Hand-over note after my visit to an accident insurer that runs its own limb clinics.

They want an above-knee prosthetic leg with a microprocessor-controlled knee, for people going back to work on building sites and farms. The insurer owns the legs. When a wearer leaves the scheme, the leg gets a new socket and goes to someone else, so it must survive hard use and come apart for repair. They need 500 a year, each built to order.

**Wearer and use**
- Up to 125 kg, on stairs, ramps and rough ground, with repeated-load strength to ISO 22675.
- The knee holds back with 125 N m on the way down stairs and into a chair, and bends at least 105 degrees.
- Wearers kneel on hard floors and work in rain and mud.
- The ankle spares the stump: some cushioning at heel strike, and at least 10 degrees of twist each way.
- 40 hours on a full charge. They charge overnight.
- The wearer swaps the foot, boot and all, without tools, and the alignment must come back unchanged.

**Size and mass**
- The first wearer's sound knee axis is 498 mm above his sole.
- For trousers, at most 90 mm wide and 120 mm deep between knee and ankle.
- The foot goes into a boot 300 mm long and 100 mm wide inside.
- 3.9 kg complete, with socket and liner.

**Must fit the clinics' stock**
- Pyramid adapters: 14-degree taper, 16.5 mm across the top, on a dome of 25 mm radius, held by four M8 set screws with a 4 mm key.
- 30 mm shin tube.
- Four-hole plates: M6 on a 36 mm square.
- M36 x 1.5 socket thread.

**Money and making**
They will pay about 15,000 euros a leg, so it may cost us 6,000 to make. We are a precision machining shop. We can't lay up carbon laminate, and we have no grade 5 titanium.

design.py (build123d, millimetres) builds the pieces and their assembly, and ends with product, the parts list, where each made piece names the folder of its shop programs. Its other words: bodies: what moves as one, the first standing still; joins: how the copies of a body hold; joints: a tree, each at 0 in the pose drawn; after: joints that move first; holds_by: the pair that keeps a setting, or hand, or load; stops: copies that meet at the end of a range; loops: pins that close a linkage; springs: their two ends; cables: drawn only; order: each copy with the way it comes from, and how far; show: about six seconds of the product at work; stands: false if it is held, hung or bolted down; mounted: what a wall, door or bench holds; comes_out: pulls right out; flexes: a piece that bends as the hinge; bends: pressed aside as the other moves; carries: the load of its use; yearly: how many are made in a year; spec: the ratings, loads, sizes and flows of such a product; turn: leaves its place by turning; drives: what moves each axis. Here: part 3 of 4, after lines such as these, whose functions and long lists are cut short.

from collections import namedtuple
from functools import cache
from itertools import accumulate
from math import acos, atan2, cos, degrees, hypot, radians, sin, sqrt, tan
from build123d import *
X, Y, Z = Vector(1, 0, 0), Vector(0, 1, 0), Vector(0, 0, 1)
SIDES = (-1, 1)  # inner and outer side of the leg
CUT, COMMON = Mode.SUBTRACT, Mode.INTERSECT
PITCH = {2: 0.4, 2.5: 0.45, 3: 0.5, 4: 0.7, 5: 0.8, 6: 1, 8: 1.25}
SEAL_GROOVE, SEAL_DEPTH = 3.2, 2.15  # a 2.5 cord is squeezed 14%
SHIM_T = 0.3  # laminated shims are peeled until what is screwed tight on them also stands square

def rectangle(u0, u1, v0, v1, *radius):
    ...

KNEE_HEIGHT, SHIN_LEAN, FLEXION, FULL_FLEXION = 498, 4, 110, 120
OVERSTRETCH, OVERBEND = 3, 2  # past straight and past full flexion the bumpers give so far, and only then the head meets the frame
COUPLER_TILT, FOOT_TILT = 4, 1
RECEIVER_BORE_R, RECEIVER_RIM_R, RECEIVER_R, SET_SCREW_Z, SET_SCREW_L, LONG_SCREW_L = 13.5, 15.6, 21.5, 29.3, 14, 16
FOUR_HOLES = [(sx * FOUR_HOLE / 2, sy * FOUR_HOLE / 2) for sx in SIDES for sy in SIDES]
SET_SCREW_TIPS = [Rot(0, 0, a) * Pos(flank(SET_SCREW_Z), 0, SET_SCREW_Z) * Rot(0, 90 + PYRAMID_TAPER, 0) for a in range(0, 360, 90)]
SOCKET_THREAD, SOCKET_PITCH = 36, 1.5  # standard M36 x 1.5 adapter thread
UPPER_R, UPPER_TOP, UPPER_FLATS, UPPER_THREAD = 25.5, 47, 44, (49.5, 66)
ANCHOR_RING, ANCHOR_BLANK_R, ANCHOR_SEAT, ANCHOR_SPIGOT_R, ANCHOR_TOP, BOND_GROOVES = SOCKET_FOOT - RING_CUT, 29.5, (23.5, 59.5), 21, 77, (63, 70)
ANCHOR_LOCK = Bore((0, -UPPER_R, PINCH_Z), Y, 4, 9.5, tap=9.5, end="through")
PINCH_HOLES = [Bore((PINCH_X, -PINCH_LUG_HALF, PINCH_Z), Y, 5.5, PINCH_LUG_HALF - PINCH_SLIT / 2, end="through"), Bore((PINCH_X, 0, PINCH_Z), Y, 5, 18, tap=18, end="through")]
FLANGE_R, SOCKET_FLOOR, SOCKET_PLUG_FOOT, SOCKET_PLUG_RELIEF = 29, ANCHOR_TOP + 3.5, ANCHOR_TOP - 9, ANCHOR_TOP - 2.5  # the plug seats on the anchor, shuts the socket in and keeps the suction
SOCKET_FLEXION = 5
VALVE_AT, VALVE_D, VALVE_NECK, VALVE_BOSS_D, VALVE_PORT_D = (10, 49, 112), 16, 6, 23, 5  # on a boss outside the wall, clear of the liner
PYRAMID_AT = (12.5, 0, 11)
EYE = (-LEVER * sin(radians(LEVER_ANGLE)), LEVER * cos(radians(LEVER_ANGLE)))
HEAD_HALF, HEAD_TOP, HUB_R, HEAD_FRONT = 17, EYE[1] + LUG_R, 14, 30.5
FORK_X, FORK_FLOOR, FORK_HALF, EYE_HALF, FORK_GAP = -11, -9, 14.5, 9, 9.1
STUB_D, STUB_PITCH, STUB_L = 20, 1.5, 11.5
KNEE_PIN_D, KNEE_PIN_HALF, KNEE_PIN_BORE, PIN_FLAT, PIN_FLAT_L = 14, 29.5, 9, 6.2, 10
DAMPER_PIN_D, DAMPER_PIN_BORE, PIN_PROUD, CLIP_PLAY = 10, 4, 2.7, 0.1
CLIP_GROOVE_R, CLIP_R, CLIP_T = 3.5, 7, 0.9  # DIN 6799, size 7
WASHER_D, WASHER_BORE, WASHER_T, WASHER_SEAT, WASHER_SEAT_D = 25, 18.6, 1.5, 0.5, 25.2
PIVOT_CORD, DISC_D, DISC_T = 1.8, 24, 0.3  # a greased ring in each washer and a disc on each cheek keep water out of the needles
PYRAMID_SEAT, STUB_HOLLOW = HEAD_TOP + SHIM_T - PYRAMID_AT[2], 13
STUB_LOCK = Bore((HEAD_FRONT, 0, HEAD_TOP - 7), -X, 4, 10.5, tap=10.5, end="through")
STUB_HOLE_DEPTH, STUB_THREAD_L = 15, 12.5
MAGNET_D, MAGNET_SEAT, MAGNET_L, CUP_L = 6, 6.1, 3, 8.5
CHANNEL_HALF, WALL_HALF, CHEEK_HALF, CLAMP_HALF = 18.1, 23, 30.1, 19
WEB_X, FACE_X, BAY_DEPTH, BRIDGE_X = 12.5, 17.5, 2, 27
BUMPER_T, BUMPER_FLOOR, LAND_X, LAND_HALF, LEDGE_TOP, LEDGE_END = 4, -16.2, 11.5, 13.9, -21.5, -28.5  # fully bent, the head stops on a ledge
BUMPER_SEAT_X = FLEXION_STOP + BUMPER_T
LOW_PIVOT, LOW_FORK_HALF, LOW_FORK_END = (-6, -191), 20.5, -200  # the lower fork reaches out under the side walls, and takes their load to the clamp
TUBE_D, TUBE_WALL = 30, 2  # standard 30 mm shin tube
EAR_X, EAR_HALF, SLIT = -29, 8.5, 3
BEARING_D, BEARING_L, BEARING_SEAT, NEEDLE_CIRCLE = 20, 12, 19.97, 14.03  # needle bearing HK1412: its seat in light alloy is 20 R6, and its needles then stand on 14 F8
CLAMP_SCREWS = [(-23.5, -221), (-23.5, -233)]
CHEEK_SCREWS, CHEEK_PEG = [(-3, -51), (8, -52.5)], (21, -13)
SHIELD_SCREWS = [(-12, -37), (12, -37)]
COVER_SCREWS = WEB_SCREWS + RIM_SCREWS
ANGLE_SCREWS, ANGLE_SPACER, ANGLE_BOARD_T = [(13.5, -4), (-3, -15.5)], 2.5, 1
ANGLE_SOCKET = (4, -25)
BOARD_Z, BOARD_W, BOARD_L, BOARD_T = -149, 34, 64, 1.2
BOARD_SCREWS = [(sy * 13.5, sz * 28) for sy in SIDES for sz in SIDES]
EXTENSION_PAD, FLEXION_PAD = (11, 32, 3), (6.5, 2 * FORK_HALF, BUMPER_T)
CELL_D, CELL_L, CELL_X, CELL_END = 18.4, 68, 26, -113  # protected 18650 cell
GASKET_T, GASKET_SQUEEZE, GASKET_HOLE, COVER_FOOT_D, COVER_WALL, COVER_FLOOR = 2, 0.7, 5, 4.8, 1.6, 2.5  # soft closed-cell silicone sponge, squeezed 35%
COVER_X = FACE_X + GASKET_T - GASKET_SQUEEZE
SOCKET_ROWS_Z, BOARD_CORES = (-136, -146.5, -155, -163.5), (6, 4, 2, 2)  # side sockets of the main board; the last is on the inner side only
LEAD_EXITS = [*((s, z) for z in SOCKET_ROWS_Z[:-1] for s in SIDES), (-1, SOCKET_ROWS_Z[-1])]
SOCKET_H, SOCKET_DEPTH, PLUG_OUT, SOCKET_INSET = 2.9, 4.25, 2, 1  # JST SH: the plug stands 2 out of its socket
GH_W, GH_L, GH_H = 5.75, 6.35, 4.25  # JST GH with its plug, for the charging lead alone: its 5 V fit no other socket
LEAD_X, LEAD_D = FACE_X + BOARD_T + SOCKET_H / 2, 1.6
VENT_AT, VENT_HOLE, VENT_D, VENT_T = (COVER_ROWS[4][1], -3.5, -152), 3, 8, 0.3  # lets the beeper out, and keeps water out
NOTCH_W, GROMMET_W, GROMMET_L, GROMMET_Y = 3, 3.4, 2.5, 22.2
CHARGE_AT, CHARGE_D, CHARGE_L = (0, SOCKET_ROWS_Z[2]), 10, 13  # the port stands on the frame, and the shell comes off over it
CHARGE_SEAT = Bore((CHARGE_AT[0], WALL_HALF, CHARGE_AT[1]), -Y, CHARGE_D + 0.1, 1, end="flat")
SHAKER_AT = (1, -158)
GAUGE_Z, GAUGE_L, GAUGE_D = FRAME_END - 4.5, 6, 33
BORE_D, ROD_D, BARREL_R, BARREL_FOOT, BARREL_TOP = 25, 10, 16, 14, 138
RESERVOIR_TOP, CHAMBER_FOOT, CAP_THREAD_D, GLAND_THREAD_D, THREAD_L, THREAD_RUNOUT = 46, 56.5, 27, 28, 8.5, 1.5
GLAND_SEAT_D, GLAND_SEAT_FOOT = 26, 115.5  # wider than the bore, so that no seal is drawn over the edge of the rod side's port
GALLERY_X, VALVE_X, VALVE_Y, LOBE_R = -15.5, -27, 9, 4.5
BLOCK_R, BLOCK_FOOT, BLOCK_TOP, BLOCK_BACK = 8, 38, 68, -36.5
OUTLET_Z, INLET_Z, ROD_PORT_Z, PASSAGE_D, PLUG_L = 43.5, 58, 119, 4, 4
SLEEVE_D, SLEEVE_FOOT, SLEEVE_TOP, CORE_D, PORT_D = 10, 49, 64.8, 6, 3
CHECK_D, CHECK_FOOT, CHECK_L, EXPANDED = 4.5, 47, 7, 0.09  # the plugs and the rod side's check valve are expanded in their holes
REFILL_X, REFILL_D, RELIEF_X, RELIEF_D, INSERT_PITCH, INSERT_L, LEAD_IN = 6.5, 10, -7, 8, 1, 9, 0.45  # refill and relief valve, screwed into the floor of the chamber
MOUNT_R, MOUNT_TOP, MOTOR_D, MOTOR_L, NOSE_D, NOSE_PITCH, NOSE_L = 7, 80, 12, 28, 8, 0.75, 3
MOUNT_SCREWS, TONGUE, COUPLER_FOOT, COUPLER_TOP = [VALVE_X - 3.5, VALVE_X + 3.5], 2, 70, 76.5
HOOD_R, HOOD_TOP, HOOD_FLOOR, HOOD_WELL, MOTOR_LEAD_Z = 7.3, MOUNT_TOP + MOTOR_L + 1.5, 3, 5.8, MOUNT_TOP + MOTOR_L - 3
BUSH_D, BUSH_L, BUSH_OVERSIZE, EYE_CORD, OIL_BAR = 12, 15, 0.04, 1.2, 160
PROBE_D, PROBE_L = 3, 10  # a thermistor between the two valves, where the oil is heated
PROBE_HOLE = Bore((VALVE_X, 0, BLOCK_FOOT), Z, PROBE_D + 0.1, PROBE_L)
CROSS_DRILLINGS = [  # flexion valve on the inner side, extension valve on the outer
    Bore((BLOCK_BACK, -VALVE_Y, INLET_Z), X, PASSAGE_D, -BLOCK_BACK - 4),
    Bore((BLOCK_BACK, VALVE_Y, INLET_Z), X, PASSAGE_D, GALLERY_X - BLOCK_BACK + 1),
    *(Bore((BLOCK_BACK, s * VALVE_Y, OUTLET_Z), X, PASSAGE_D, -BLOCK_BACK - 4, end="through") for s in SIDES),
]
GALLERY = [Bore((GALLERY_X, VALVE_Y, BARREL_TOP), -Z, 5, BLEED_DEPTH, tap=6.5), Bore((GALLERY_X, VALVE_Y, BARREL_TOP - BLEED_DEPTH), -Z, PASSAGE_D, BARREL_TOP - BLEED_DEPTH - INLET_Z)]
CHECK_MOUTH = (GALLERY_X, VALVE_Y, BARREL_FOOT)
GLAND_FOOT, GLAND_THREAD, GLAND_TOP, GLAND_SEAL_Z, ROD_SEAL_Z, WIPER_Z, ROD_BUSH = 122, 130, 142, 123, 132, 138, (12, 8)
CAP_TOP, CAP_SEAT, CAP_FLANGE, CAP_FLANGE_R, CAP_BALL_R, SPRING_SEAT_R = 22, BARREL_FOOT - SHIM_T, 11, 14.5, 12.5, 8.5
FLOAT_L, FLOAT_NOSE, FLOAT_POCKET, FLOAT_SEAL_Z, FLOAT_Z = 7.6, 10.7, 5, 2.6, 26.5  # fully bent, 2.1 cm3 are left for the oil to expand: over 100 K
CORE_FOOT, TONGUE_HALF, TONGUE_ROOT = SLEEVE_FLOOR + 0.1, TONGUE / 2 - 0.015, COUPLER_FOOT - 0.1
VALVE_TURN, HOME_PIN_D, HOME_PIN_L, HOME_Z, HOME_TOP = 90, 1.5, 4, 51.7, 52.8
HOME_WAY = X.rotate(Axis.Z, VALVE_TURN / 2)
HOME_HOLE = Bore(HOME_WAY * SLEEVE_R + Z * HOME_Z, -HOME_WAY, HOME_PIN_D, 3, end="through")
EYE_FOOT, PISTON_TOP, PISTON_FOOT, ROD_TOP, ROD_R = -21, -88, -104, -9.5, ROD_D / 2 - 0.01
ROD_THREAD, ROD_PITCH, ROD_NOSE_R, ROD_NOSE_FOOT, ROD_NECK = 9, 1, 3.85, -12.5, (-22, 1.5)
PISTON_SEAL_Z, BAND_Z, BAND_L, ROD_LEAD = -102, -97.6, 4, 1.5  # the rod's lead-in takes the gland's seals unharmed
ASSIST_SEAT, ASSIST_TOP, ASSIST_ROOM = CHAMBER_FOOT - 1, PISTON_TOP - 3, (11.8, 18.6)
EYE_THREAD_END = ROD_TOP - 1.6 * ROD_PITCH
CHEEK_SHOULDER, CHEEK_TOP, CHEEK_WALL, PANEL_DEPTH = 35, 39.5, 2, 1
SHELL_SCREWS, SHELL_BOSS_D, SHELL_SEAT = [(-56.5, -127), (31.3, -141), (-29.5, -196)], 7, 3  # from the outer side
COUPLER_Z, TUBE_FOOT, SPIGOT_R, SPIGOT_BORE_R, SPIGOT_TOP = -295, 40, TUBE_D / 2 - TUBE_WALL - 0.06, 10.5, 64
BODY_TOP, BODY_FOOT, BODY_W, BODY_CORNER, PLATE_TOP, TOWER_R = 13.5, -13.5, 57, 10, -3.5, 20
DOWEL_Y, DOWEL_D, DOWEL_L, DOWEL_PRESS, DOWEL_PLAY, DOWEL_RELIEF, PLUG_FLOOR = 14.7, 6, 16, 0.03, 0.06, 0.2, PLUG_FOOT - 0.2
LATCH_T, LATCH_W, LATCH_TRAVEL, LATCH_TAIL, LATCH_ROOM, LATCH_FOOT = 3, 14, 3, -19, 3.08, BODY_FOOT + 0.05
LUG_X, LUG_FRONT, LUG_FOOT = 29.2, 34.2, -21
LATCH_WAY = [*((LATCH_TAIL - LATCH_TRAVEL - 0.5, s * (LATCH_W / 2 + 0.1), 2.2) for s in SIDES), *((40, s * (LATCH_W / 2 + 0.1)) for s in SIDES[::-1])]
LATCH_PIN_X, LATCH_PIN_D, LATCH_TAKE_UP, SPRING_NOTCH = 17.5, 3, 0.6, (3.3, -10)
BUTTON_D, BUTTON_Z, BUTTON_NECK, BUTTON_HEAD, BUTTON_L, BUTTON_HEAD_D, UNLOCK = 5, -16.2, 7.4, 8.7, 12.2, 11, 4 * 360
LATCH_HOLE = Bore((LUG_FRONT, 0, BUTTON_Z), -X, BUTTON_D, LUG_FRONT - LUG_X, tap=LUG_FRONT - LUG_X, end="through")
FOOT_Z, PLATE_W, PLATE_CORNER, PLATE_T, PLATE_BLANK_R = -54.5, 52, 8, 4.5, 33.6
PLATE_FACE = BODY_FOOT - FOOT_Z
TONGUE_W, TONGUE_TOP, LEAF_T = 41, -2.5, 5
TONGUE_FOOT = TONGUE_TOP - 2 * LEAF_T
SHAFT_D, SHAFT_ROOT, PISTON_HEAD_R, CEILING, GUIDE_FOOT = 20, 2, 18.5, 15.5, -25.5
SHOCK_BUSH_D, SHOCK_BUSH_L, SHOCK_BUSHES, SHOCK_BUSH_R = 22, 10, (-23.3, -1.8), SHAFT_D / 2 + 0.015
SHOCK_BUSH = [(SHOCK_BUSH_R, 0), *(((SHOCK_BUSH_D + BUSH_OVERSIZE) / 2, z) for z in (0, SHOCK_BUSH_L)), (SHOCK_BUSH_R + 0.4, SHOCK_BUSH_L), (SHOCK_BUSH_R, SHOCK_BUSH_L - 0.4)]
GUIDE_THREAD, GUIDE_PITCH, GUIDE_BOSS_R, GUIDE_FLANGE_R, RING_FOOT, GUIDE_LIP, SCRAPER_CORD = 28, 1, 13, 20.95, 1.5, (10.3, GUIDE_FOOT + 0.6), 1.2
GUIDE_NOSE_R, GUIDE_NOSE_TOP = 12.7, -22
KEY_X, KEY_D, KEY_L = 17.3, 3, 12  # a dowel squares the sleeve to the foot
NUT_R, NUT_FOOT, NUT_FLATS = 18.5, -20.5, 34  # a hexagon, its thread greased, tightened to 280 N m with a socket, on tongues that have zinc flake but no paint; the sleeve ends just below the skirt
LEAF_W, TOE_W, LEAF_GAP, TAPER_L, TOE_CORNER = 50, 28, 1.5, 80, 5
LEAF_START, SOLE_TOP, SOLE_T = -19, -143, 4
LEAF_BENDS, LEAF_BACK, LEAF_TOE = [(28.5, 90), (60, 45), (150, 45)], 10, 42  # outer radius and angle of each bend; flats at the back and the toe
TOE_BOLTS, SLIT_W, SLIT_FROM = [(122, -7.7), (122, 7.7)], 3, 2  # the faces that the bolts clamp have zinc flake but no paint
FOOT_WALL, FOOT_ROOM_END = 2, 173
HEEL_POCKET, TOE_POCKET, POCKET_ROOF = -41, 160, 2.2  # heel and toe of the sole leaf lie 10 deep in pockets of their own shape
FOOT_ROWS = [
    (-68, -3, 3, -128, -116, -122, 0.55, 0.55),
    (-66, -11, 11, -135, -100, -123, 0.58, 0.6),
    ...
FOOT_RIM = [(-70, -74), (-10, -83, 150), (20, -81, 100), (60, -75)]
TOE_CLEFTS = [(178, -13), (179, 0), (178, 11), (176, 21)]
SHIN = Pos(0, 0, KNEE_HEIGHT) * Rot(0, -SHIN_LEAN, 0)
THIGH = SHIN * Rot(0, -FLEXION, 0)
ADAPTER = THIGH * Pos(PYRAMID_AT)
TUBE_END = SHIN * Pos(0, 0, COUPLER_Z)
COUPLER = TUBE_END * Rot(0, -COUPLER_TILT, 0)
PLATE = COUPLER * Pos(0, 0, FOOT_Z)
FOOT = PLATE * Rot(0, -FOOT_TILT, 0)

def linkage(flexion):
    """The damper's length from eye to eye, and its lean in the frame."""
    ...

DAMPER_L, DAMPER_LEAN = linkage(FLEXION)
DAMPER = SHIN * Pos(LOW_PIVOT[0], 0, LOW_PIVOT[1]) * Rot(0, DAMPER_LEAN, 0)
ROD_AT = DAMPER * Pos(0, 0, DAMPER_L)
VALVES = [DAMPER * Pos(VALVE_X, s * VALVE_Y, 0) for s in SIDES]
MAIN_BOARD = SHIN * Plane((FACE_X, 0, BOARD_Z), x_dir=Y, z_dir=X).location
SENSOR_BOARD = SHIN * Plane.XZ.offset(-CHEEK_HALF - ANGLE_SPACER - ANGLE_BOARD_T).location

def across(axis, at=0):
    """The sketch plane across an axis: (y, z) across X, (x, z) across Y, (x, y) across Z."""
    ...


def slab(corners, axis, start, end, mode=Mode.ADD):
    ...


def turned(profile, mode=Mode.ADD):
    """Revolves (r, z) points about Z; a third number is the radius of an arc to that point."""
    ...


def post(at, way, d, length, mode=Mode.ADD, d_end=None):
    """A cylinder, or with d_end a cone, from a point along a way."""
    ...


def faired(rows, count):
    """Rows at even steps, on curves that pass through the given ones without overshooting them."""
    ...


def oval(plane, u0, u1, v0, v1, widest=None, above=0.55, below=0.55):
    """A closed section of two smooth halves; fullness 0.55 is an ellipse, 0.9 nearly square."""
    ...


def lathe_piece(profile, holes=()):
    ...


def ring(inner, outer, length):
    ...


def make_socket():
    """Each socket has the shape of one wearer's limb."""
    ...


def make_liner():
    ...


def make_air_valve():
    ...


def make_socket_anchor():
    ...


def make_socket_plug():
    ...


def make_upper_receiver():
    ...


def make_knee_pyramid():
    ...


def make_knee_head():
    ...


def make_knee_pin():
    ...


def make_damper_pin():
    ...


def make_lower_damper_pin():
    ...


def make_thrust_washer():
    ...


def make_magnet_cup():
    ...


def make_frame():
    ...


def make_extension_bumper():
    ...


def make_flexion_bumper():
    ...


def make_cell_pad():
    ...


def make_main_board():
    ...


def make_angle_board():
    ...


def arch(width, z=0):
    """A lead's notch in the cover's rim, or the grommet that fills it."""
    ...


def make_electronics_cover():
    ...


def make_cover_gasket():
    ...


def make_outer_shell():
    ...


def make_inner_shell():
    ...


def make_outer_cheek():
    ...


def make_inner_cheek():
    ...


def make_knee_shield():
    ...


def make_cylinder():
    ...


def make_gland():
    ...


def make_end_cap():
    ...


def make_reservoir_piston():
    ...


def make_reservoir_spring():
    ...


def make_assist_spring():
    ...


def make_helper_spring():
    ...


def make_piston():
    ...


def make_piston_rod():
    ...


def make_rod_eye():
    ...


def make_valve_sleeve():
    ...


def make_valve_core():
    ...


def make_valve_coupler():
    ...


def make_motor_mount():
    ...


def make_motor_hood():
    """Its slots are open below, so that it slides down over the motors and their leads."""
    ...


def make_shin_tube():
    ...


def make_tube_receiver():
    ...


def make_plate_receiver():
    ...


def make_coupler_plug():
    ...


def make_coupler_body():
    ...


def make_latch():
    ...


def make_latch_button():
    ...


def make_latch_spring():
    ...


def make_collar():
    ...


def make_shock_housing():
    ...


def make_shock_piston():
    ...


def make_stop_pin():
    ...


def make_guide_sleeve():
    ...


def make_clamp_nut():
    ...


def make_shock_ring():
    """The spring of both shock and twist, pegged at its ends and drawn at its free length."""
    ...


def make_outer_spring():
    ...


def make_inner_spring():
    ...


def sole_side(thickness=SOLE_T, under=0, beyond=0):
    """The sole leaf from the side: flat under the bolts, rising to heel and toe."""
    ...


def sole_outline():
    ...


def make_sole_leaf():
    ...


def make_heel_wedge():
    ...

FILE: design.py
@cache
def foot_body(wall=0):
    rows = faired(FOOT_ROWS, 40)
    if wall:
        ends = list(zip(rows[:1] + rows, rows[1:] + rows[-1:]))
        lean = lambda k, i: wall * min(hypot(1, (ends[k][1][i] - ends[k][0][i]) / (ends[k][1][0] - ends[k][0][0])), 2)
        rows = [[r[0], r[1] + lean(k, 1), r[2] - lean(k, 2), r[3] + lean(k, 3), r[4] - lean(k, 4), *r[5:]] for k, r in enumerate(rows) if FOOT_ROWS[0][0] + wall < r[0] < FOOT_ROOM_END + 6]
    return Solid.make_loft([oval(across(X, x), *sizes) for x, *sizes in rows])


def foot_room():
    with BuildPart() as pockets:
        extrude(sole_side(SOLE_T + POCKET_ROOF + 1, 1, 30), 50, both=True)
        slab(rectangle(HEEL_POCKET, TOE_POCKET, -160, -100), Y, -50, 50, CUT)
        slab(rectangle(FOOT_ROOM_END, 220, -140, -100), Y, -50, 50)
        add(extrude(sole_side(SOLE_T + 2.1, 2, 4), 40, both=True, mode=Mode.PRIVATE) & extrude(sole_outline(), -160, dir=Z, mode=Mode.PRIVATE), mode=CUT)
    with BuildPart() as room:
        add(foot_body(FOOT_WALL))
        extrude(sole_side(10, 10, 30), 50, both=True, mode=CUT)
        add(pockets.part, mode=CUT)
    return room.part


def foot_outside():
    with BuildPart() as foot:
        add(foot_body())
        slab([*FOOT_RIM, (FOOT_RIM[-1][0], -20), (FOOT_RIM[0][0], -20)], Y, -50, 50, CUT)
        for x, y in TOE_CLEFTS:
            slab([(x, y - 0.8, 0.7), (215, y - 1.6), (215, y + 1.6), (x, y + 0.8, 0.7)], Z, -160, -120, CUT)
    return foot.part


def make_foot_shell():
    with BuildPart() as shell:
        add(foot_outside())
        add(foot_room(), mode=CUT)
    return shell.part


# ======== Bought parts
def shank(d, length, top=0):
    tip = min(0.12 * d, 0.6)
    return [(0, -length), (d / 2 - tip, -length), (d / 2, tip - length), (d / 2, top)]


def socket_screw(profile, key):
    top = max(z for _, z in profile)
    with BuildPart() as screw:
        turned([*profile, (0, top)])
        with BuildSketch(Plane.XY.offset(top)):
            RegularPolygon(key / 2, 6, major_radius=False)
        extrude(amount=-0.6 * key, mode=CUT)
    return screw.part


def cap_screw(d, length):
    r, key = {2: (1.9, 1.5), 2.5: (2.25, 2), 3: (2.75, 2.5), 4: (3.5, 3), 5: (4.25, 4)}[d]
    return socket_screw([*shank(d, length), (r, 0), (r, 0.9 * d), (r - 0.08 * d, d)], key)


def button_screw(d, length):
    r, key = {3: (2.85, 2), 4: (3.8, 2.5), 5: (4.75, 3)}[d]
    return socket_screw([*shank(d, length), (r, 0), (r, 0.08 * d), (0.9 * r, 0.22 * d), (0.45 * r + 0.1, 0.55 * d)], key)


def flat_screw(d, length):
    return socket_screw([*shank(d, length, -0.62 * d), (1.12 * d, 0)], d - 2)


def set_screw(d, length):
    return socket_screw(shank(d, length), d / 2)


def tapping_screw(length):
    return socket_screw([(0, -length), (0.3, -length), (1.45, 2.3 - length), (1.45, 0), (2.75, 0), (2.75, 1.4), (1.8, 2.4)], 2)


def make_lock_nut():
    with BuildPart() as nut:
        with BuildSketch():
            RegularPolygon(4, 6, major_radius=False)
        extrude(amount=4.7)
        post((0, 0, 4.7), Z, 7.5, 1.5, d_end=6.4)
        post((0, 0, 0), Z, 5, 7, CUT)
    return nut.part


def make_e_clip():
    with BuildPart() as clip:
        turned(rectangle(CLIP_GROOVE_R, CLIP_R, 0, CLIP_T))
        slab(rectangle(0, CLIP_R + 1, -2.9, 2.9), Z, 0, CLIP_T, CUT)
    return clip.part


def o_ring(bore, cord):
    with BuildPart() as seal:
        Torus((bore + cord) / 2, cord / 2)
    return seal.part


def dowel(d, length):
    return lathe_piece([(0, 0), (0.4 * d, 0), (d / 2, 0.1 * d), (d / 2, length - 0.1 * d), (0.4 * d, length), (0, length)])


def check_valve(d, length):
    """Drawn at rest, with its poppet on the seat; it opens along its z."""
    return lathe_piece([(0, 2), (d / 4, 2), (d / 4, 0), (d / 2, 0), (d / 2, length), (d / 3, length), (d / 3, 3), (0, 3)])


def make_gearmotor():
    return lathe_piece([(1.6, -NOSE_L), (NOSE_D / 2, -NOSE_L), (NOSE_D / 2, 0), (MOTOR_D / 2, 0), (MOTOR_D / 2, MOTOR_L), (0, MOTOR_L), (0, 2), (1.6, 2)])


def make_gearmotor_shaft():
    with BuildPart() as shaft:
        post((0, 0, 1.9), -Z, 3.1, 7.8)
        for s in SIDES:
            slab(rectangle(s * TONGUE_HALF, s * 3, -3, 3), Z, -7, -NOSE_L - 0.2, CUT)
    return shaft.part


def make_lead_grommet():
    with BuildPart() as grommet:
        slab(arch(GROMMET_W), Y, -GROMMET_L / 2, GROMMET_L / 2)
        post((LEAD_X, -GROMMET_L, 0), Y, LEAD_D, 2 * GROMMET_L, CUT)
    return grommet.part


def lead_socket(pins):
    """A JST SH socket with its plug; the mouth looks along -y."""
    with BuildPart() as socket:
        slab(rectangle(-pins / 2 - 1, pins / 2 + 1, -PLUG_OUT, SOCKET_DEPTH), Z, 0, SOCKET_H)
    return socket.part


def charge_socket():
    """A JST GH socket with its plug, which ends in line with the others."""
    with BuildPart() as socket:
        slab(rectangle(-GH_W / 2, GH_W / 2, -PLUG_OUT, GH_L - PLUG_OUT), Z, 0, GH_H)
    return socket.part


def aim(frame, at, way):
    """A place in a link, with its z along a way."""
    return frame * Plane(Vector(at), x_dir=Y if abs(way.X) > 0.9 else X, z_dir=way).location


def receiver_screws(frame, tilt=0, length=SET_SCREW_L):
    """Four set screws, each run in until the edge of its tip meets the pyramid, which leans by tilt."""
    places = []
    for tip in SET_SCREW_TIPS:
        axis, face = Plane(tip), Plane(Rot(0, -tilt, 0) * tip)
        slope = axis.z_dir.dot(face.z_dir)
        back = ((face.origin - axis.origin).dot(face.z_dir) + 3.4 * sqrt(max(1 - slope**2, 0))) / slope
        places.append(frame * tip * Pos(0, 0, back + length))
    return places


# Sockets of the main board: name, pins, place on the board
BOARD_SOCKETS = {
    "flexion motor": (6, -1, 0), "gauge": (4, -1, 1), "shaker": (2, -1, 2), "oil": (2, -1, 3),
    "extension motor": (6, 1, 0), "angle": (4, 1, 1), "charge": (2, 1, 2),
}
SOCKET_PLACES = {name: Pos(s * (BOARD_W / 2 - SOCKET_INSET), SOCKET_ROWS_Z[row] - BOARD_Z, BOARD_T) * Rot(0, 0, 90 * s) for name, (_, s, row) in BOARD_SOCKETS.items()}
SOCKET_PLACES["cell"] = Pos(0, BOARD_L / 2 - SOCKET_INSET, BOARD_T) * Rot(0, 0, 180)
ANGLE_SOCKET_PLACE = Pos(ANGLE_SOCKET[0], ANGLE_SOCKET[1] - 2, ANGLE_BOARD_T)


if __name__ == "__main__":
    receiver_screw, piston_ring, eye_bush, plug = set_screw(8, SET_SCREW_L), o_ring(20, 2.5), ring(DAMPER_PIN_D + 0.03, BUSH_D + BUSH_OVERSIZE, BUSH_L), dowel(PASSAGE_D + EXPANDED, PLUG_L)

    lock_screw, clip, washer, bearing = set_screw(4, 8), make_e_clip(), make_thrust_washer(), ring(NEEDLE_CIRCLE, BEARING_D, BEARING_L)
    sleeve, core, valve_coupler, motor, motor_shaft = make_valve_sleeve(), make_valve_core(), make_valve_coupler(), make_gearmotor(), make_gearmotor_shaft()
    PINS = [THIGH * Pos(EYE[0], 0, EYE[1]), SHIN * Pos(LOW_PIVOT[0], 0, LOW_PIVOT[1])]
    assembly = Compound(children=[
        FOOT * make_foot_shell(),  # Foot shell-1
        FOOT * make_sole_leaf(),  # Sole leaf-1
        FOOT * make_heel_wedge(),  # Heel wedge-1
        FOOT * make_outer_spring(),  # Outer C-spring-1
        FOOT * make_inner_spring(),  # Inner C-spring-1
        *[aim(FOOT, (x, y, SOLE_TOP - SOLE_T), -Z) * flat_screw(5, 25) for x, y in TOE_BOLTS],  # Toe bolt
        *[FOOT * Pos(x, y, SOLE_TOP + 2 * LEAF_T) * ring(5.3, 10, 1) for x, y in TOE_BOLTS],  # Toe washer
        *[FOOT * Pos(x, y, SOLE_TOP + 2 * LEAF_T + 1) * make_lock_nut() for x, y in TOE_BOLTS],  # Toe nut
        FOOT * make_guide_sleeve(),  # Guide sleeve-1
        FOOT * Pos(KEY_X, 0, RING_FOOT - KEY_L) * dowel(KEY_D, KEY_L),  # Sleeve dowel-1
        FOOT * Pos(0, 0, (GUIDE_LIP[1] + SHOCK_BUSHES[0]) / 2) * o_ring(SHAFT_D, SCRAPER_CORD),  # Scraper-1
        *[FOOT * Pos(0, 0, z) * lathe_piece(SHOCK_BUSH) for z in SHOCK_BUSHES],  # Shock bush
        FOOT * make_shock_ring(),  # Shock ring-1
        FOOT * make_shock_piston(),  # Shock piston-1
        FOOT * make_stop_pin(),  # Stop pin-1
        FOOT * make_clamp_nut(),  # Clamp nut-1
        FOOT * make_shock_housing(),  # Shock housing-1
        PLATE * make_plate_receiver(),  # Plate receiver-1
        *[place * receiver_screw for place in receiver_screws(PLATE, FOOT_TILT) + receiver_screws(ADAPTER)],  # Receiver screw
        *[place * set_screw(8, LONG_SCREW_L) for place in receiver_screws(TUBE_END, COUPLER_TILT, LONG_SCREW_L)],  # Long receiver screw
        *[aim(PLATE, (x, y, PLATE_FACE - PLATE_T), -Z) * flat_screw(6, 14) for x, y in FOUR_HOLES],  # Plate screw
        COUPLER * make_coupler_body(),  # Coupler body-1
        COUPLER * Pos(0, DOWEL_Y, BODY_FOOT) * dowel(DOWEL_D, DOWEL_L),  # Key dowel-1
        COUPLER * Pos(LATCH_PIN_X, 0, BODY_FOOT + 0.2) * dowel(LATCH_PIN_D, 8),  # Latch pin-1
        COUPLER * make_latch(),  # Latch-1
        aim(COUPLER, (LATCH_WAY[0][0], 0, BODY_FOOT + LATCH_ROOM / 2), X) * make_latch_spring(),  # Latch spring-1
        aim(COUPLER, (PLATE_W / 2, 0, BUTTON_Z), X) * make_latch_button(),  # Latch button-1
        COUPLER * make_collar(),  # Collar-1
        COUPLER * make_coupler_plug(),  # Coupler plug-1
        TUBE_END * make_tube_receiver(),  # Tube receiver-1
        TUBE_END * Pos(0, 0, TUBE_FOOT) * make_shin_tube(),  # Shin tube-1
        SHIN * make_frame(),  # Frame-1
        *[aim(SHIN, (x, EAR_HALF, z), Y) * cap_screw(5, 16) for x, z in CLAMP_SCREWS],  # Clamp screw
        *[aim(SHIN, (0, s * CHANNEL_HALF, 0), s * Y) * bearing for s in SIDES],  # Needle bearing
        *[aim(SHIN, (0, s * CHEEK_HALF, 0), s * Y) * lathe_piece(rectangle(0, DISC_D / 2, 0, DISC_T)) for s in SIDES],  # Sealing disc
        SHIN * Pos(LAND_X + EXTENSION_PAD[0] / 2, 0, BUMPER_FLOOR) * make_extension_bumper(),  # Extension bumper-1
        SHIN * Pos(BUMPER_SEAT_X, 0, LEDGE_TOP + FLEXION_PAD[0] / 2) * Rot(0, -90, 0) * make_flexion_bumper(),  # Flexion bumper-1
        THIGH * make_knee_head(),  # Knee head-1
        THIGH * Rot(-90, 0, 0) * make_knee_pin(),  # Knee pin-1
        aim(THIGH, (0, 0, -PIN_FLAT - 6), -Z) * set_screw(5, 6),  # Pin screw-1
        *[aim(THIGH, (0, s * (HEAD_HALF - WASHER_SEAT), 0), s * Y) * washer for s in SIDES],  # Thrust washer
        *[aim(THIGH, (0, s * (HEAD_HALF - WASHER_SEAT + CHANNEL_HALF) / 2, 0), Y) * o_ring(KNEE_PIN_D, PIVOT_CORD) for s in SIDES],  # Pivot seal
        aim(THIGH, (0, KNEE_PIN_HALF, 0), Y) * make_magnet_cup(),  # Magnet cup-1
        aim(THIGH, (0, KNEE_PIN_HALF - MAGNET_L, 0), Y) * dowel(MAGNET_D, MAGNET_L),  # Magnet-1
        THIGH * Pos(PYRAMID_AT[0], 0, HEAD_TOP) * ring(STUB_D + 0.2, 2 * HEAD_HALF, SHIM_T),  # Pyramid shim-1
        ADAPTER * make_knee_pyramid(),  # Knee pyramid-1
        aim(THIGH, STUB_LOCK.at, X) * lock_screw,  # Lock screw-1
        ADAPTER * make_upper_receiver(),  # Upper receiver-1
        ADAPTER * make_socket_anchor(),  # Socket anchor-1
        aim(ADAPTER, Vector(ANCHOR_LOCK.at) - Y * 0.5, -Y) * lock_screw,  # Lock screw-2
        aim(ADAPTER, PINCH_HOLES[0].at, -Y) * cap_screw(5, 20),  # Pinch screw-1
        ADAPTER * make_socket(),  # Socket-1
        ADAPTER * make_socket_plug(),  # Socket plug-1
        ADAPTER * make_liner(),  # Liner-1
        aim(ADAPTER, VALVE_AT, Y) * make_air_valve(),  # Air valve-1
        aim(PINS[0], (0, 0, 0), Y) * make_damper_pin(),  # Damper pin-1
        aim(PINS[1], (0, 0, 0), Y) * make_lower_damper_pin(),  # Lower damper pin-1
        *[aim(pin, (0, s * (fork + CLIP_PLAY + 0.05), 0), s * Y) * clip for pin, fork in zip(PINS, (FORK_HALF, LOW_FORK_HALF)) for s in SIDES],  # Pin clip
        DAMPER * make_cylinder(),  # Cylinder-1
        *[aim(DAMPER, hole.at, hole.way) * plug for hole in CROSS_DRILLINGS],  # Drilling plug
        DAMPER * Pos(GALLERY_X, VALVE_Y, CHECK_FOOT) * check_valve(CHECK_D + EXPANDED, CHECK_L),  # Check valve-1
        DAMPER * Pos(REFILL_X, 0, RESERVOIR_TOP + 0.3) * check_valve(REFILL_D, INSERT_L),  # Refill valve-1
        aim(DAMPER, (RELIEF_X, 0, RESERVOIR_TOP + 0.3 + INSERT_L), -Z) * check_valve(RELIEF_D, INSERT_L),  # Relief valve-1
        DAMPER * Pos(CHECK_MOUTH) * check_valve(6, 6),  # Charging valve-1
        DAMPER * Pos(GALLERY[0].at) * set_screw(5, 5),  # Filling plug-1
        DAMPER * Pos(PROBE_HOLE.at) * dowel(PROBE_D, PROBE_L),  # Oil thermistor-1
        *[valve * sleeve for valve in VALVES],  # Valve sleeve
        *[aim(valve, HOME_HOLE.at + HOME_HOLE.way * 0.2, HOME_HOLE.way) * ring(0.9, HOME_PIN_D + 0.08, HOME_PIN_L) for valve in VALVES],  # Home pin
        *[valve * core for valve in VALVES],  # Valve core
        *[valve * Pos(0, 0, (SLEEVE_TOP + BLOCK_TOP) / 2) * o_ring(CORE_D, 2.5) for valve in VALVES],  # Stem seal
        *[valve * valve_coupler for valve in VALVES],  # Valve coupler
        DAMPER * make_motor_mount(),  # Motor mount-1
        *[valve * Pos(0, 0, MOUNT_TOP) * motor for valve in VALVES],  # Gearmotor
        *[valve * Pos(0, 0, MOUNT_TOP) * motor_shaft for valve in VALVES],  # Gearmotor shaft
        DAMPER * make_motor_hood(),  # Motor hood-1
        *[DAMPER * Pos(x, 0, MOUNT_TOP + HOOD_FLOOR) * cap_screw(3, 22) for x in MOUNT_SCREWS],  # Mount screw
        DAMPER * make_gland(),  # Gland-1
        DAMPER * Pos(0, 0, GLAND_SEAL_Z + SEAL_GROOVE / 2) * o_ring(GLAND_SEAT_D - 5, 2.5),  # Gland seal-1
        DAMPER * Pos(0, 0, ROD_SEAL_Z + SEAL_GROOVE / 2) * o_ring(ROD_D, 2.5),  # Rod seal-1
        DAMPER * Pos(0, 0, WIPER_Z + 1) * o_ring(ROD_D, 1.5),  # Wiper-1
        DAMPER * Pos(0, 0, GLAND_FOOT) * ring(ROD_D + 0.02, ROD_BUSH[0] + BUSH_OVERSIZE, ROD_BUSH[1]),  # Rod bush-1
        DAMPER * Pos(0, 0, CAP_SEAT) * ring(CAP_THREAD_D + 0.1, 2 * CAP_FLANGE_R, SHIM_T),  # Cap shim-1
        DAMPER * make_end_cap(),  # End cap-1
        *[aim(eye, (0, -BUSH_L / 2, 0), Y) * eye_bush for eye in (ROD_AT, DAMPER)],  # Eye bush
        *[aim(eye, (0, s * (BUSH_L / 2 + EYE_HALF) / 2, 0), Y) * o_ring(DAMPER_PIN_D, EYE_CORD) for eye in (ROD_AT, DAMPER) for s in SIDES],  # Eye seal
        DAMPER * Pos(0, 0, FLOAT_Z) * make_reservoir_piston(),  # Reservoir piston-1
        DAMPER * Pos(0, 0, FLOAT_Z + FLOAT_SEAL_Z + SEAL_GROOVE / 2) * piston_ring,  # Bore seal-1
        DAMPER * Pos(0, 0, BARREL_FOOT) * make_reservoir_spring(),  # Reservoir spring-1
        DAMPER * Pos(0, 0, ASSIST_SEAT) * make_assist_spring(),  # Assist spring-1
        DAMPER * Pos(0, 0, ASSIST_SEAT) * make_helper_spring(),  # Helper spring-1
        ROD_AT * make_piston_rod(),  # Piston rod-1
        ROD_AT * make_piston(),  # Piston-1
        ROD_AT * Pos(0, 0, PISTON_SEAL_Z + SEAL_GROOVE / 2) * piston_ring,  # Bore seal-2
        ROD_AT * Pos(0, 0, BAND_Z + 0.05) * ring(22, BORE_D - 0.04, BAND_L - 0.1),  # Guide band-1
        ROD_AT * make_rod_eye(),  # Rod eye-1
        SENSOR_BOARD * make_angle_board(),  # Angle board-1
        SENSOR_BOARD * ANGLE_SOCKET_PLACE * lead_socket(4),  # Four-pin socket-1
        *[aim(SHIN, (x, CHEEK_HALF, z), Y) * ring(2.2, 4, ANGLE_SPACER) for x, z in ANGLE_SCREWS],  # Board spacer
        *[aim(SHIN, (x, CHEEK_HALF + ANGLE_SPACER + ANGLE_BOARD_T, z), Y) * cap_screw(2, 8) for x, z in ANGLE_SCREWS],  # Angle board screw
        MAIN_BOARD * make_main_board(),  # Main board-1
        *[MAIN_BOARD * Pos(u, v, BOARD_T) * cap_screw(2, 6) for u, v in BOARD_SCREWS],  # Main board screw
        *[MAIN_BOARD * SOCKET_PLACES[name] * lead_socket(6) for name in ("flexion motor", "extension motor")],  # Six-pin socket
        *[MAIN_BOARD * SOCKET_PLACES[name] * lead_socket(4) for name in ("gauge", "angle")],  # Four-pin socket
        *[MAIN_BOARD * SOCKET_PLACES[name] * lead_socket(2) for name in ("shaker", "oil")],  # Two-pin socket
        MAIN_BOARD * SOCKET_PLACES["charge"] * charge_socket(),  # Charge socket-1
        MAIN_BOARD * SOCKET_PLACES["cell"] * lead_socket(3),  # Three-pin socket-1
        SHIN * Pos(CELL_X, 0, CELL_END) * lathe_piece(rectangle(0, CELL_D / 2, 0, CELL_L)),  # Cell-1
        aim(SHIN, (FACE_X - BAY_DEPTH, 0, CELL_END + CELL_L / 2), X) * make_cell_pad(),  # Cell pad-1
        SHIN * Pos(0, 0, GAUGE_Z - GAUGE_L / 2) * ring(TUBE_D + 0.06, GAUGE_D, GAUGE_L),  # Strain gauge-1
        aim(SHIN, (SHAKER_AT[0], -WALL_HALF, SHAKER_AT[1]), -Y) * dowel(10, 3),  # Vibration motor-1
        aim(SHIN, Vector(CHARGE_SEAT.at) - Y * CHARGE_SEAT.depth, Y) * dowel(CHARGE_D, CHARGE_L),  # Charging port-1
        aim(SHIN, (FACE_X, 0, 0), X) * make_cover_gasket(),  # Cover gasket-1
        SHIN * make_electronics_cover(),  # Electronics cover-1
        aim(SHIN, VENT_AT, X) * lathe_piece(rectangle(0, VENT_D / 2, 0, VENT_T)),  # Vent-1
        *[SHIN * Pos(0, s * GROMMET_Y, z) * make_lead_grommet() for s, z in LEAD_EXITS],  # Lead grommet
        *[aim(SHIN, (COVER_X + COVER_FLOOR, y, z), X) * cap_screw(2.5, 8) for y, z in COVER_SCREWS],  # Cover screw
        SHIN * make_inner_cheek(),  # Inner cheek-1
        SHIN * make_outer_cheek(),  # Outer cheek-1
        *[aim(SHIN, (x, s * (WALL_HALF + CHEEK_WALL), z), s * Y) * button_screw(3, 6) for s in SIDES for x, z in CHEEK_SCREWS],  # Cheek screw
        SHIN * make_knee_shield(),  # Knee shield-1
        *[aim(SHIN, (WEB_X, y, z), -X) * tapping_screw(13) for y, z in SHIELD_SCREWS],  # Shell screw
        SHIN * make_inner_shell(),  # Inner shell-1
        SHIN * make_outer_shell(),  # Outer shell-1
        *[aim(SHIN, (x, SHELL_SEAT, z), Y) * tapping_screw(13) for x, z in SHELL_SCREWS],  # Shell screw
    ])


# ======== The product
def spot(frame, *at):
    return [round(v, 3) for v in (frame * Pos(*at)).position]


def way(frame, direction):
    return [round(v, 5) for v in (frame * Pos(direction)).position - frame.position]


def copies(name, *numbers):
    return [f"{name}-{n}" for n in (range(1, numbers[0] + 1) if len(numbers) == 1 else numbers)]


def put(names, frame, direction, travel):
    return {"put": [names] if isinstance(names, str) else names, "from": way(frame, direction), "travel": travel}


def thread(male, d, pitch, start, end):
    return {"male": male, "d": d, "pitch": pitch, "from": list(start), "to": list(end)}


def axial(male, d, pitch, z0, z1, x=0, y=0):
    return thread(male, d, pitch, (x, y, z0), (x, y, z1))


def made(name, material, finish, **more):
    return {name: {"folder": name.lower().replace(" ", "_").replace("-", "_"), "material": material, "finish": finish, **more}}


def bought(name, what, finish=None, material=None, grams=None, **more):
    return {name: {"bought": what, **{k: v for k, v in dict(finish=finish, material=material, grams=grams).items() if v}, **more}}


def lead(cores, *points):
    return {"d": LEAD_D, "cores": cores, "finish": "black rubber", "through": [[body, spot(frame, *at), way(frame, direction.normalized())] for body, frame, at, direction in points]}


def board_lead(side, row, *points):
    """A lead from a side socket of the main board, out through the cover's notch and round the frame's edge."""
    z = SOCKET_ROWS_Z[row]
    start = [((LEAD_X, side * (BOARD_W / 2 - SOCKET_INSET + PLUG_OUT), z), side * Y), ((LEAD_X, side * 23.5, z), side * Y), ((LEAD_X - 5.2, side * 28.7, z), -X)]
    return lead(BOARD_CORES[row], *(("shin", SHIN, at, direction) for at, direction in start), *(p if len(p) == 4 else ("shin", SHIN, *p) for p in points))


ALU, HARD, LEAF_STEEL, SHELL_PLASTIC = "aluminium 7075-T6", "stainless steel 420", "alloy steel 42CrMo4", "PC-ABS"
# Pyramids and bright receivers are stainless 420, tempered at 620 C or, the shock piston, at 220 C: clear of the band from 425 to 600 C in which
# it turns brittle and rusts. The shop has no titanium of grade 5
BLACK, GREY, COATED, SATIN, BRIGHT, BLACK_ZINC = "#161616 anodised", "#55565a anodised", "#161616 paint", "#252425 plastic", "stainless steel", "blackened steel"
KNEE_ENDS = (-OVERSTRETCH, FULL_FLEXION + OVERBEND)
STROKE = [linkage(a)[0] - DAMPER_L for a in KNEE_ENDS[::-1]]
ROCK = [f(linkage(a)[1] - DAMPER_LEAN for a in (*KNEE_ENDS, *range(FULL_FLEXION))) for f in (min, max)]
MOTOR = "DC motor 12 mm, 3 V 0.5 W, with 64:1 gearhead and encoder"
FABRIC_BUSH = "stainless plain bush lined with woven PTFE fabric, 140 MPa dynamic"
UPPER_SCREWS = copies("Receiver screw", 5, 6, 7, 8)
ROLL_AT, ANKLE_AT = ((LEAF_START - LEAF_BENDS[0][0] + k * LEAF_GAP + (k + 0.5) * LEAF_T, 0, TONGUE_TOP - LEAF_BENDS[0][0] - LEAF_BACK) for k in (0, 1))

# With the rod drawn out, the damper is filled through its charging valve and bled at its plug. The plug goes in, and 1 cm3 more is pumped in,
# which lifts the reservoir piston 2 mm off its stop; it is topped up the same way. The oil isn't drawn
DAMPER_STEPS = [
    {"put": ["Cylinder-1"]},
    put(["Check valve-1", "Refill valve-1", "Relief valve-1"], DAMPER, -Z, 45),
    put(copies("Drilling plug", 4), DAMPER, -X, 10),
    *(step for n in (1, 2) for step in ({"group": f"sleeve {n}", "steps": [{"put": [f"Valve sleeve-{n}"]}, put(f"Home pin-{n}", DAMPER, HOME_WAY, 6)]}, put(f"@sleeve {n}", DAMPER, Z, 95))),
    put(copies("Valve core", 2), DAMPER, Z, 95),
    put(copies("Stem seal", 2), DAMPER, Z, 80),
    put("Motor mount-1", DAMPER, Z, 75),
    put(copies("Valve coupler", 2), DAMPER, Z, 75),
    put(copies("Gearmotor", 2) + copies("Gearmotor shaft", 2), DAMPER, Z, 70),
    put("Motor hood-1", DAMPER, Z, 65),
    put(copies("Mount screw", 2), DAMPER, Z, 80),
    {"group": "gland", "steps": [{"put": ["Gland-1"]}, put("Rod seal-1", DAMPER, Z, 15), put("Wiper-1", DAMPER, Z, 10), put("Rod bush-1", DAMPER, -Z, 12), put("Gland seal-1", DAMPER, -Z, 8)]},
    {"group": "rod", "steps": [{"put": ["Piston rod-1"]}, put("Piston-1", DAMPER, -Z, 16), {"put": ["Guide band-1"], "in_place": "opened"}, put("Bore seal-2", DAMPER, -Z, 8)]},
    put("Assist spring-1", DAMPER, Z, 90),
    put("Helper spring-1", DAMPER, Z, 90),
    put("@rod", DAMPER, Z, 90),
    put("@gland", DAMPER, Z, 40),
    {"group": "rod eye", "steps": [{"put": ["Rod eye-1"]}, put("Eye bush-1", DAMPER, Y, 20), put("Eye seal-1", DAMPER, -Y, 5), put("Eye seal-2", DAMPER, Y, 5)]},
    put("@rod eye", DAMPER, Z, 15),
    {"group": "reservoir", "steps": [{"put": ["Reservoir piston-1"]}, put("Bore seal-1", DAMPER, Z, 14)]},
    put("@reservoir", DAMPER, -Z, 28),
    put("Reservoir spring-1", DAMPER, -Z, 20),
    {"group": "end cap", "steps": [{"put": ["End cap-1"]}, put("Eye bush-2", DAMPER, Y, 25), put("Eye seal-3", DAMPER, -Y, 10), put("Eye seal-4", DAMPER, Y, 10), put("Cap shim-1", DAMPER, Z, 12)]},
    put("@end cap", DAMPER, -Z, 15),
    put("Charging valve-1", DAMPER, -Z, 35),
    put("Filling plug-1", DAMPER, Z, 10),
    put("Oil thermistor-1", DAMPER, -Z, 50),
]
# Pyramid and end cap are screwed tight on their peeled shims; the rod turns in its bush, so its eye needs none
HEAD_STEPS = [
    {"put": ["Knee head-1"]},
    put("Pyramid shim-1", THIGH, Z, 5),
    put("Knee pyramid-1", THIGH, Z, 16),
    put("Lock screw-1", THIGH, X, 12),
    put("Thrust washer-1", THIGH, -Y, 5),
    put("Thrust washer-2", THIGH, Y, 5),
    put("Pivot seal-1", THIGH, -Y, 5),
    put("Pivot seal-2", THIGH, Y, 5),
    {"group": "damper", "steps": DAMPER_STEPS},
    put("@damper", DAMPER, -Z, 25),
    put("Damper pin-1", THIGH, Y, 40),
    put(copies("Pin clip", 2), THIGH, -X, 20),
]

KNEE_STEPS = [
    {"put": ["Frame-1"]},
    put("Needle bearing-1", SHIN, -Y, 15),
    put("Needle bearing-2", SHIN, Y, 15),
    put("Extension bumper-1", SHIN, Z, 35),
    put("Flexion bumper-1", SHIN, -X, 35),
    {"group": "head", "steps": HEAD_STEPS},
    put("@head", SHIN, -X, 60),
    {"group": "knee pin", "steps": [{"put": ["Knee pin-1"]}, put("Magnet cup-1", SHIN, Y, 10), put("Magnet-1", SHIN, Y, 6)]},
    put("@knee pin", SHIN, Y, 65),
    put("Pin screw-1", THIGH, -Z, 30),
    put("Sealing disc-1", SHIN, -Y, 5),
    put("Sealing disc-2", SHIN, Y, 5),
    put("Lower damper pin-1", SHIN, Y, 55),
    put(copies("Pin clip", 3, 4), SHIN, -X, 30),
    {"group": "tube", "steps": [{"put": ["Tube receiver-1"]}, put("Shin tube-1", SHIN, Z, 26), put("Strain gauge-1", SHIN, Z, 45)]},
    put("@tube", SHIN, -Z, 36),
    put(copies("Clamp screw", 2), SHIN, Y, 30),
    put(copies("Board spacer", 2), SHIN, Y, 5),
    {"group": "angle board", "steps": [{"put": ["Angle board-1"]}, put("Four-pin socket-1", SHIN, -Y, 5)]},
    put("@angle board", SHIN, Y, 8),
    put(copies("Angle board screw", 2), SHIN, Y, 12),
    {"group": "main board", "steps": [{"put": ["Main board-1"]}, put([*copies("Six-pin socket", 2), *copies("Four-pin socket", 2, 3), *copies("Two-pin socket", 2), "Charge socket-1", "Three-pin socket-1"], SHIN, X, 5)]},
    put("@main board", SHIN, X, 15),
    put(copies("Main board screw", 4), SHIN, X, 15),
    put("Cell pad-1", SHIN, X, 15),
    put("Cell-1", SHIN, X, 15),
    put("Vibration motor-1", SHIN, -Y, 12),
    put("Charging port-1", SHIN, Y, 14),
    put("Cover gasket-1", SHIN, X, 22),
    {"group": "cover", "steps": [{"put": ["Electronics cover-1"]}, put("Vent-1", SHIN, X, 14), put(copies("Lead grommet", len(LEAD_EXITS)), SHIN, -X, 5)]},
    put("@cover", SHIN, X, 22),
    put(copies("Cover screw", len(COVER_SCREWS)), SHIN, X, 28),
    put("Inner cheek-1", SHIN, -Y, 15),
    put("Outer cheek-1", SHIN, Y, 18),
    put(copies("Cheek screw", 2), SHIN, -Y, 22),
    put(copies("Cheek screw", 3, 4), SHIN, Y, 22),
    put("Inner shell-1", SHIN, -Y, 45),
    put("Outer shell-1", SHIN, Y, 45),
    put(copies("Shell screw", 3, 4, 5), SHIN, Y, 55),
    put("Knee shield-1", SHIN, X, 30),
    put(copies("Shell screw", 2), SHIN, -X, 60),
]
SHOCK_STEPS = [
    {"put": ["Guide sleeve-1"]},
    put("Sleeve dowel-1", FOOT, Z, 22),
    put("Scraper-1", FOOT, Z, 35),
    put("Shock bush-1", FOOT, Z, 35),
    put("Shock bush-2", FOOT, Z, 15),
    put("Shock ring-1", FOOT, Z, 12),
    put("Shock piston-1", FOOT, Z, 45),
    put("Stop pin-1", FOOT, Y, 35),
]
BLADE_STEPS = [
    {"put": ["Sole leaf-1"]},
    put("Heel wedge-1", FOOT, Z, 10),
    put("Outer C-spring-1", FOOT, Z, 30),
    put("Inner C-spring-1", FOOT, X, 170),
    put(copies("Toe bolt", 2), FOOT, -Z, 30),
    put(copies("Toe washer", 2), FOOT, Z, 12),
    put(copies("Toe nut", 2), FOOT, Z, 12),
    {"group": "shock", "steps": SHOCK_STEPS},
    put("@shock", FOOT, Z, 25),
    put("Clamp nut-1", FOOT, -Z, 15),
    put("Shock housing-1", FOOT, Z, 60),
]
COUPLER_STEPS = [
    {"put": ["Coupler body-1"]},
    put(["Key dowel-1", "Latch pin-1"], COUPLER, -Z, 20),
    put("Collar-1", COUPLER, Z, 28),
    put("Coupler plug-1", COUPLER, Z, 38),
    {"put": ["Latch-1"], "path": [way(COUPLER, -X * LATCH_TRAVEL), way(COUPLER, -Z * 30)]},
    put("Latch spring-1", COUPLER, -Z, 10),
    put("Plate receiver-1", COUPLER, -Z, 10),
    put(copies("Plate screw", 4), COUPLER, -Z, 32),
    put("Latch button-1", COUPLER, X, 12),
]
SOCKET_STEPS = [
    {"put": ["Socket anchor-1"]},
    put("Socket-1", ADAPTER, Z, 18),
    put("Socket plug-1", ADAPTER, Z, 280),
    put("Liner-1", ADAPTER, Z.rotate(Axis.Y, -SOCKET_FLEXION), 290),
    put("Air valve-1", ADAPTER, Y, 50),
    put("Upper receiver-1", ADAPTER, -Z, 23),
    put("Pinch screw-1", ADAPTER, -Y, 35),
    put("Lock screw-2", ADAPTER, -Y, 12),
]


def tighten(frame, screws):
    return [put(screw, frame * tip, Z, 18) for screw, tip in zip(screws, SET_SCREW_TIPS)]


# Every step shakes the leg, so these threads get thread locker, which also seals those that hold oil or suction, or keep water out
LOCKED_THREADS = {
    "Guide sleeve-1": ["Clamp nut-1"],
    "Plate receiver-1": copies("Receiver screw", 4),
    "Coupler body-1": copies("Plate screw", 4),
    "Tube receiver-1": copies("Long receiver screw", 4),
    "Frame-1": [*copies("Clamp screw", 2), *copies("Main board screw", 4), *copies("Angle board screw", 2), *copies("Cheek screw", 4)],
    "Knee head-1": ["Pin screw-1", "Knee pyramid-1", "Lock screw-1"],
    "Upper receiver-1": UPPER_SCREWS,
    "Socket anchor-1": ["Socket plug-1", "Upper receiver-1", "Lock screw-2", "Pinch screw-1"],
    "Cylinder-1": ["Filling plug-1", "Charging valve-1", "Refill valve-1", "Relief valve-1", "Gland-1", "End cap-1", *copies("Mount screw", 2)],
    "Motor mount-1": copies("Gearmotor", 2),
    "Piston rod-1": ["Piston-1", "Rod eye-1"],
}

product = {
    "name": "Above-knee prosthetic leg with hydraulic microprocessor knee",
    "yearly": 500,
    "pieces": {
        **made("Foot shell", "rubber", "#d08a62 rubber"),
        **made("Sole leaf", LEAF_STEEL, COATED),
        **made("Heel wedge", "rubber", "#3c3c40 rubber"),
        **made("Outer C-spring", LEAF_STEEL, COATED),
        **made("Inner C-spring", LEAF_STEEL, COATED),
        **made("Guide sleeve", LEAF_STEEL, BLACK_ZINC, threads=[axial(True, GUIDE_THREAD, GUIDE_PITCH, GUIDE_NOSE_TOP, TONGUE_FOOT + 1)]),
        **made("Shock piston", HARD, BRIGHT),
        **made("Stop pin", HARD, BRIGHT),
        **made("Shock ring", "rubber", "#18181a rubber"),
        **made("Clamp nut", LEAF_STEEL, BLACK_ZINC, threads=[axial(False, GUIDE_THREAD, GUIDE_PITCH, TONGUE_FOOT, NUT_FOOT)]),
        **made("Shock housing", ALU, BLACK),
        **made("Plate receiver", HARD, BRIGHT),
        **made("Coupler body", ALU, "aluminium"),
        **made("Latch", "stainless steel 304", BRIGHT, threads=[thread(False, BUTTON_D, PITCH[BUTTON_D], LATCH_HOLE.at, (LUG_X, 0, BUTTON_Z))]),
        **made("Latch spring", "stainless steel 304", BRIGHT),
        **made("Latch button", "stainless steel 303", BRIGHT, threads=[axial(True, BUTTON_D, PITCH[BUTTON_D], 0, BUTTON_NECK)]),
        **made("Collar", "TPU", "#343236 plastic"),
        **made("Coupler plug", HARD, BRIGHT),
        **made("Tube receiver", HARD, BRIGHT),
        **made("Shin tube", ALU, BLACK),
        **made("Frame", ALU, GREY),
        **made("Extension bumper", "rubber", "#c8a030 rubber"),
        **made("Flexion bumper", "rubber", "#c8a030 rubber"),
        **made("Knee head", ALU, GREY, threads=[axial(False, STUB_D, STUB_PITCH, HEAD_TOP, HEAD_TOP - STUB_THREAD_L, PYRAMID_AT[0])]),
        **made("Knee pin", "bearing steel 100Cr6", "steel"),
        **made("Thrust washer", "acetal (POM)", "white plastic"),
        **made("Magnet cup", "brass C360", "brass"),
        **made("Knee pyramid", HARD, BRIGHT, threads=[axial(True, STUB_D, STUB_PITCH, PYRAMID_SEAT - STUB_L, PYRAMID_SEAT - 2.5)]),
        **made("Upper receiver", ALU, GREY, threads=[axial(True, SOCKET_THREAD, SOCKET_PITCH, *UPPER_THREAD[::-1])]),
        **made("Socket anchor", ALU, "aluminium", threads=[axial(False, SOCKET_THREAD, SOCKET_PITCH, UPPER_TOP, ANCHOR_TOP)]),
        **made("Socket plug", ALU, "aluminium", threads=[axial(True, SOCKET_THREAD, SOCKET_PITCH, SOCKET_PLUG_FOOT, SOCKET_PLUG_RELIEF)]),
        **made("Socket", "PA12", "#101012 plastic"),
        **made("Damper pin", HARD, BRIGHT),
        **made("Cylinder", ALU, GREY, threads=[axial(False, GLAND_THREAD_D, 1, BARREL_TOP, BARREL_TOP - THREAD_L), axial(False, CAP_THREAD_D, 1, BARREL_FOOT, BARREL_FOOT + THREAD_L),
                                               *(axial(False, d, INSERT_PITCH, RESERVOIR_TOP, ASSIST_SEAT, x) for x, d in ((REFILL_X, REFILL_D), (RELIEF_X, RELIEF_D)))]),
        **made("Valve sleeve", HARD, BRIGHT),
        **made("Valve core", HARD, BRIGHT),
        **made("Valve coupler", "brass C360", "brass"),
        **made("Motor mount", ALU, "aluminium"),
        **made("Motor hood", "PA12", "black plastic"),  # it is bedded in silicone, which also fills the slots round the leads
        **made("Gland", ALU, "aluminium", threads=[axial(True, GLAND_THREAD_D, 1, GLAND_THREAD, BARREL_TOP - 2)]),
        **made("End cap", ALU, "aluminium", threads=[axial(True, CAP_THREAD_D, 1, CAP_TOP, CAP_SEAT + 2)]),
        **made("Reservoir piston", ALU, "aluminium"),
        **made("Reservoir spring", "spring steel", "steel"),
        **made("Assist spring", "spring steel", "steel"),
        **made("Helper spring", "spring steel", "steel"),
        **made("Piston rod", HARD, BRIGHT, threads=[axial(True, 8, 1.25, PISTON_FOOT, PISTON_TOP - 2), axial(True, ROD_THREAD, ROD_PITCH, ROD_NOSE_FOOT, sum(ROD_NECK))]),
        **made("Piston", ALU, "aluminium", threads=[axial(False, 8, 1.25, PISTON_TOP, PISTON_FOOT)]),
        **made("Rod eye", ALU, "aluminium", threads=[axial(False, ROD_THREAD, ROD_PITCH, EYE_FOOT, EYE_THREAD_END)]),
        **made("Angle board", "FR4", "green plastic"),  # it lies outside the sealed cover, so it is varnished, and its plug is potted
        **made("Main board", "FR4", "green plastic"),  # varnished against condensation
        **made("Cell pad", "foam", "grey foam"),
        **made("Cover gasket", "foam", "black foam"),
        **made("Electronics cover", "PA12", "#404044 plastic"),
        **made("Inner cheek", SHELL_PLASTIC, "#2c2c2f plastic"),
        **made("Outer cheek", SHELL_PLASTIC, "#2c2c2f plastic"),
        **made("Knee shield", SHELL_PLASTIC, "#2c2c2f plastic"),
        **made("Inner shell", SHELL_PLASTIC, SATIN),
        **made("Outer shell", SHELL_PLASTIC, SATIN),
        **made("Lower damper pin", HARD, BRIGHT),
        **bought("Toe bolt", "ISO10642 M5x25", BRIGHT),
        **bought("Toe washer", "ISO7089 M5", BRIGHT),
        **bought("Toe nut", "ISO7040 M5", BRIGHT),
        **bought("Shock bush", f"{FABRIC_BUSH}, 20 x 22 x 10", BRIGHT, "stainless steel 316", 4.2),
        **bought("Scraper", "ORING 20x1.2", material="rubber NBR"),
        **bought("Sleeve dowel", "ISO2338 3x12"),
        **bought("Receiver screw", "ISO4026 M8x14", "steel"),
        **bought("Long receiver screw", "ISO4026 M8x16", "steel"),
        **bought("Plate screw", "ISO10642 M6x14", BRIGHT),
        **bought("Key dowel", "ISO2338 6x16", BRIGHT),
        **bought("Latch pin", "ISO2338 3x8"),
        **bought("Pinch screw", "ISO4762 M5x20", BRIGHT),
        **bought("Clamp screw", "ISO4762 M5x16", BRIGHT),
        **bought("Pin screw", "ISO4026 M5x6", BRIGHT),
        **bought("Lock screw", "ISO4026 M4x8", "blackened steel"),
        **bought("Pin clip", "DIN6799 7", BRIGHT),
        **bought("Filling plug", "taper-thread pressure plug M5 x 0.8, 5 long, hexagon socket", BRIGHT, "stainless steel 303", 0.6, threads=[axial(True, 5, 0.8, -5, 0)]),
        **bought("Charging valve", "screw-in filling check valve M6 x 1, 6 long, 100 bar", BRIGHT, "stainless steel 303", 0.9, threads=[axial(True, 6, 1, 0, 6)]),
        **bought("Home pin", "slotted spring pin ISO 8752, 1.5 x 4", "blackened steel", "spring steel", 0.03),
        **bought("Pyramid shim", "laminated peel shim 20 x 34, layers of 0.05, peeled to 0.3", BRIGHT, "stainless steel 304", 1.4),
        **bought("Cap shim", "laminated peel shim 27 x 29, layers of 0.05, peeled to 0.3", BRIGHT, "stainless steel 304", 0.2),
        **bought("Mount screw", "ISO4762 M3x22", BRIGHT),
        **bought("Angle board screw", "ISO4762 M2x8", BRIGHT),
        **bought("Main board screw", "ISO4762 M2x6", BRIGHT),
        **bought("Cover screw", "ISO4762 M2.5x8", BRIGHT),
        **bought("Cheek screw", "ISO7380 M3x6", BRIGHT),
        **bought("Shell screw", "TAPPING 2.9x13", "blackened steel"),
        **bought("Magnet", "MAGNET 6x3"),  # polarised across its diameter
        **bought("Bore seal", "ORING 20x2.5", material="rubber NBR"),  # the oil seals are 80 Shore A, and those that slide are PTFE-coated
        **bought("Gland seal", "ORING 21x2.5", material="rubber NBR"),
        **bought("Rod seal", "ORING 10x2.5", material="rubber NBR"),
        **bought("Wiper", "ORING 10x1.5", material="rubber NBR"),
        **bought("Stem seal", "ORING 6x2.5", material="rubber NBR"),  # 70 Shore A: the drain keeps pressure off it
        **bought("Pivot seal", "ORING 14x1.8", material="rubber NBR"),
        **bought("Sealing disc", "self-adhesive polyester sealing disc 24 x 0.3", "black plastic", "PET", 0.2),
        **bought("Guide band", "split PTFE guide ring 25 x 22 x 3.9", "#8a6a40 plastic", "PTFE", 1, flexible=True),
        **bought("Needle bearing", "drawn-cup needle bearing HK1412, 14 x 20 x 12, greased", "steel", "bearing steel 100Cr6", 11),
        **bought("Eye bush", f"{FABRIC_BUSH}, 10 x 12 x 15", BRIGHT, "stainless steel 316", 3.3),
        **bought("Eye seal", "ORING 10x1.2", material="rubber NBR"),
        **bought("Rod bush", "PTFE-lined plain bush 10 x 12 x 8", "bronze", "phosphor bronze", 2),
        **bought("Drilling plug", "expander plug 4 x 4, 350 bar", BRIGHT, "stainless steel 303", 0.4),
        **bought("Check valve", "insert check valve 4.5 x 7, 280 bar, opens at 0.1 bar", BRIGHT, "stainless steel 303", 0.6),
        **bought("Refill valve", "screw-in check valve M10 x 1, 9 long, 10 l/min, 350 bar, opens at 0.1 bar", BRIGHT, "stainless steel 303", 3.5, threads=[axial(True, REFILL_D, INSERT_PITCH, 0, INSERT_L)]),
        **bought("Relief valve", "screw-in pressure relief valve M8 x 1, 9 long, 4 l/min, opens at 160 bar", BRIGHT, "stainless steel 303", 2.5, threads=[axial(True, RELIEF_D, INSERT_PITCH, 0, INSERT_L)]),
        **bought("Gearmotor", MOTOR, "steel", "steel", 14, threads=[axial(True, NOSE_D, NOSE_PITCH, 0, -NOSE_L)]),
        **bought("Gearmotor shaft", MOTOR, "steel", "steel", 0.5),
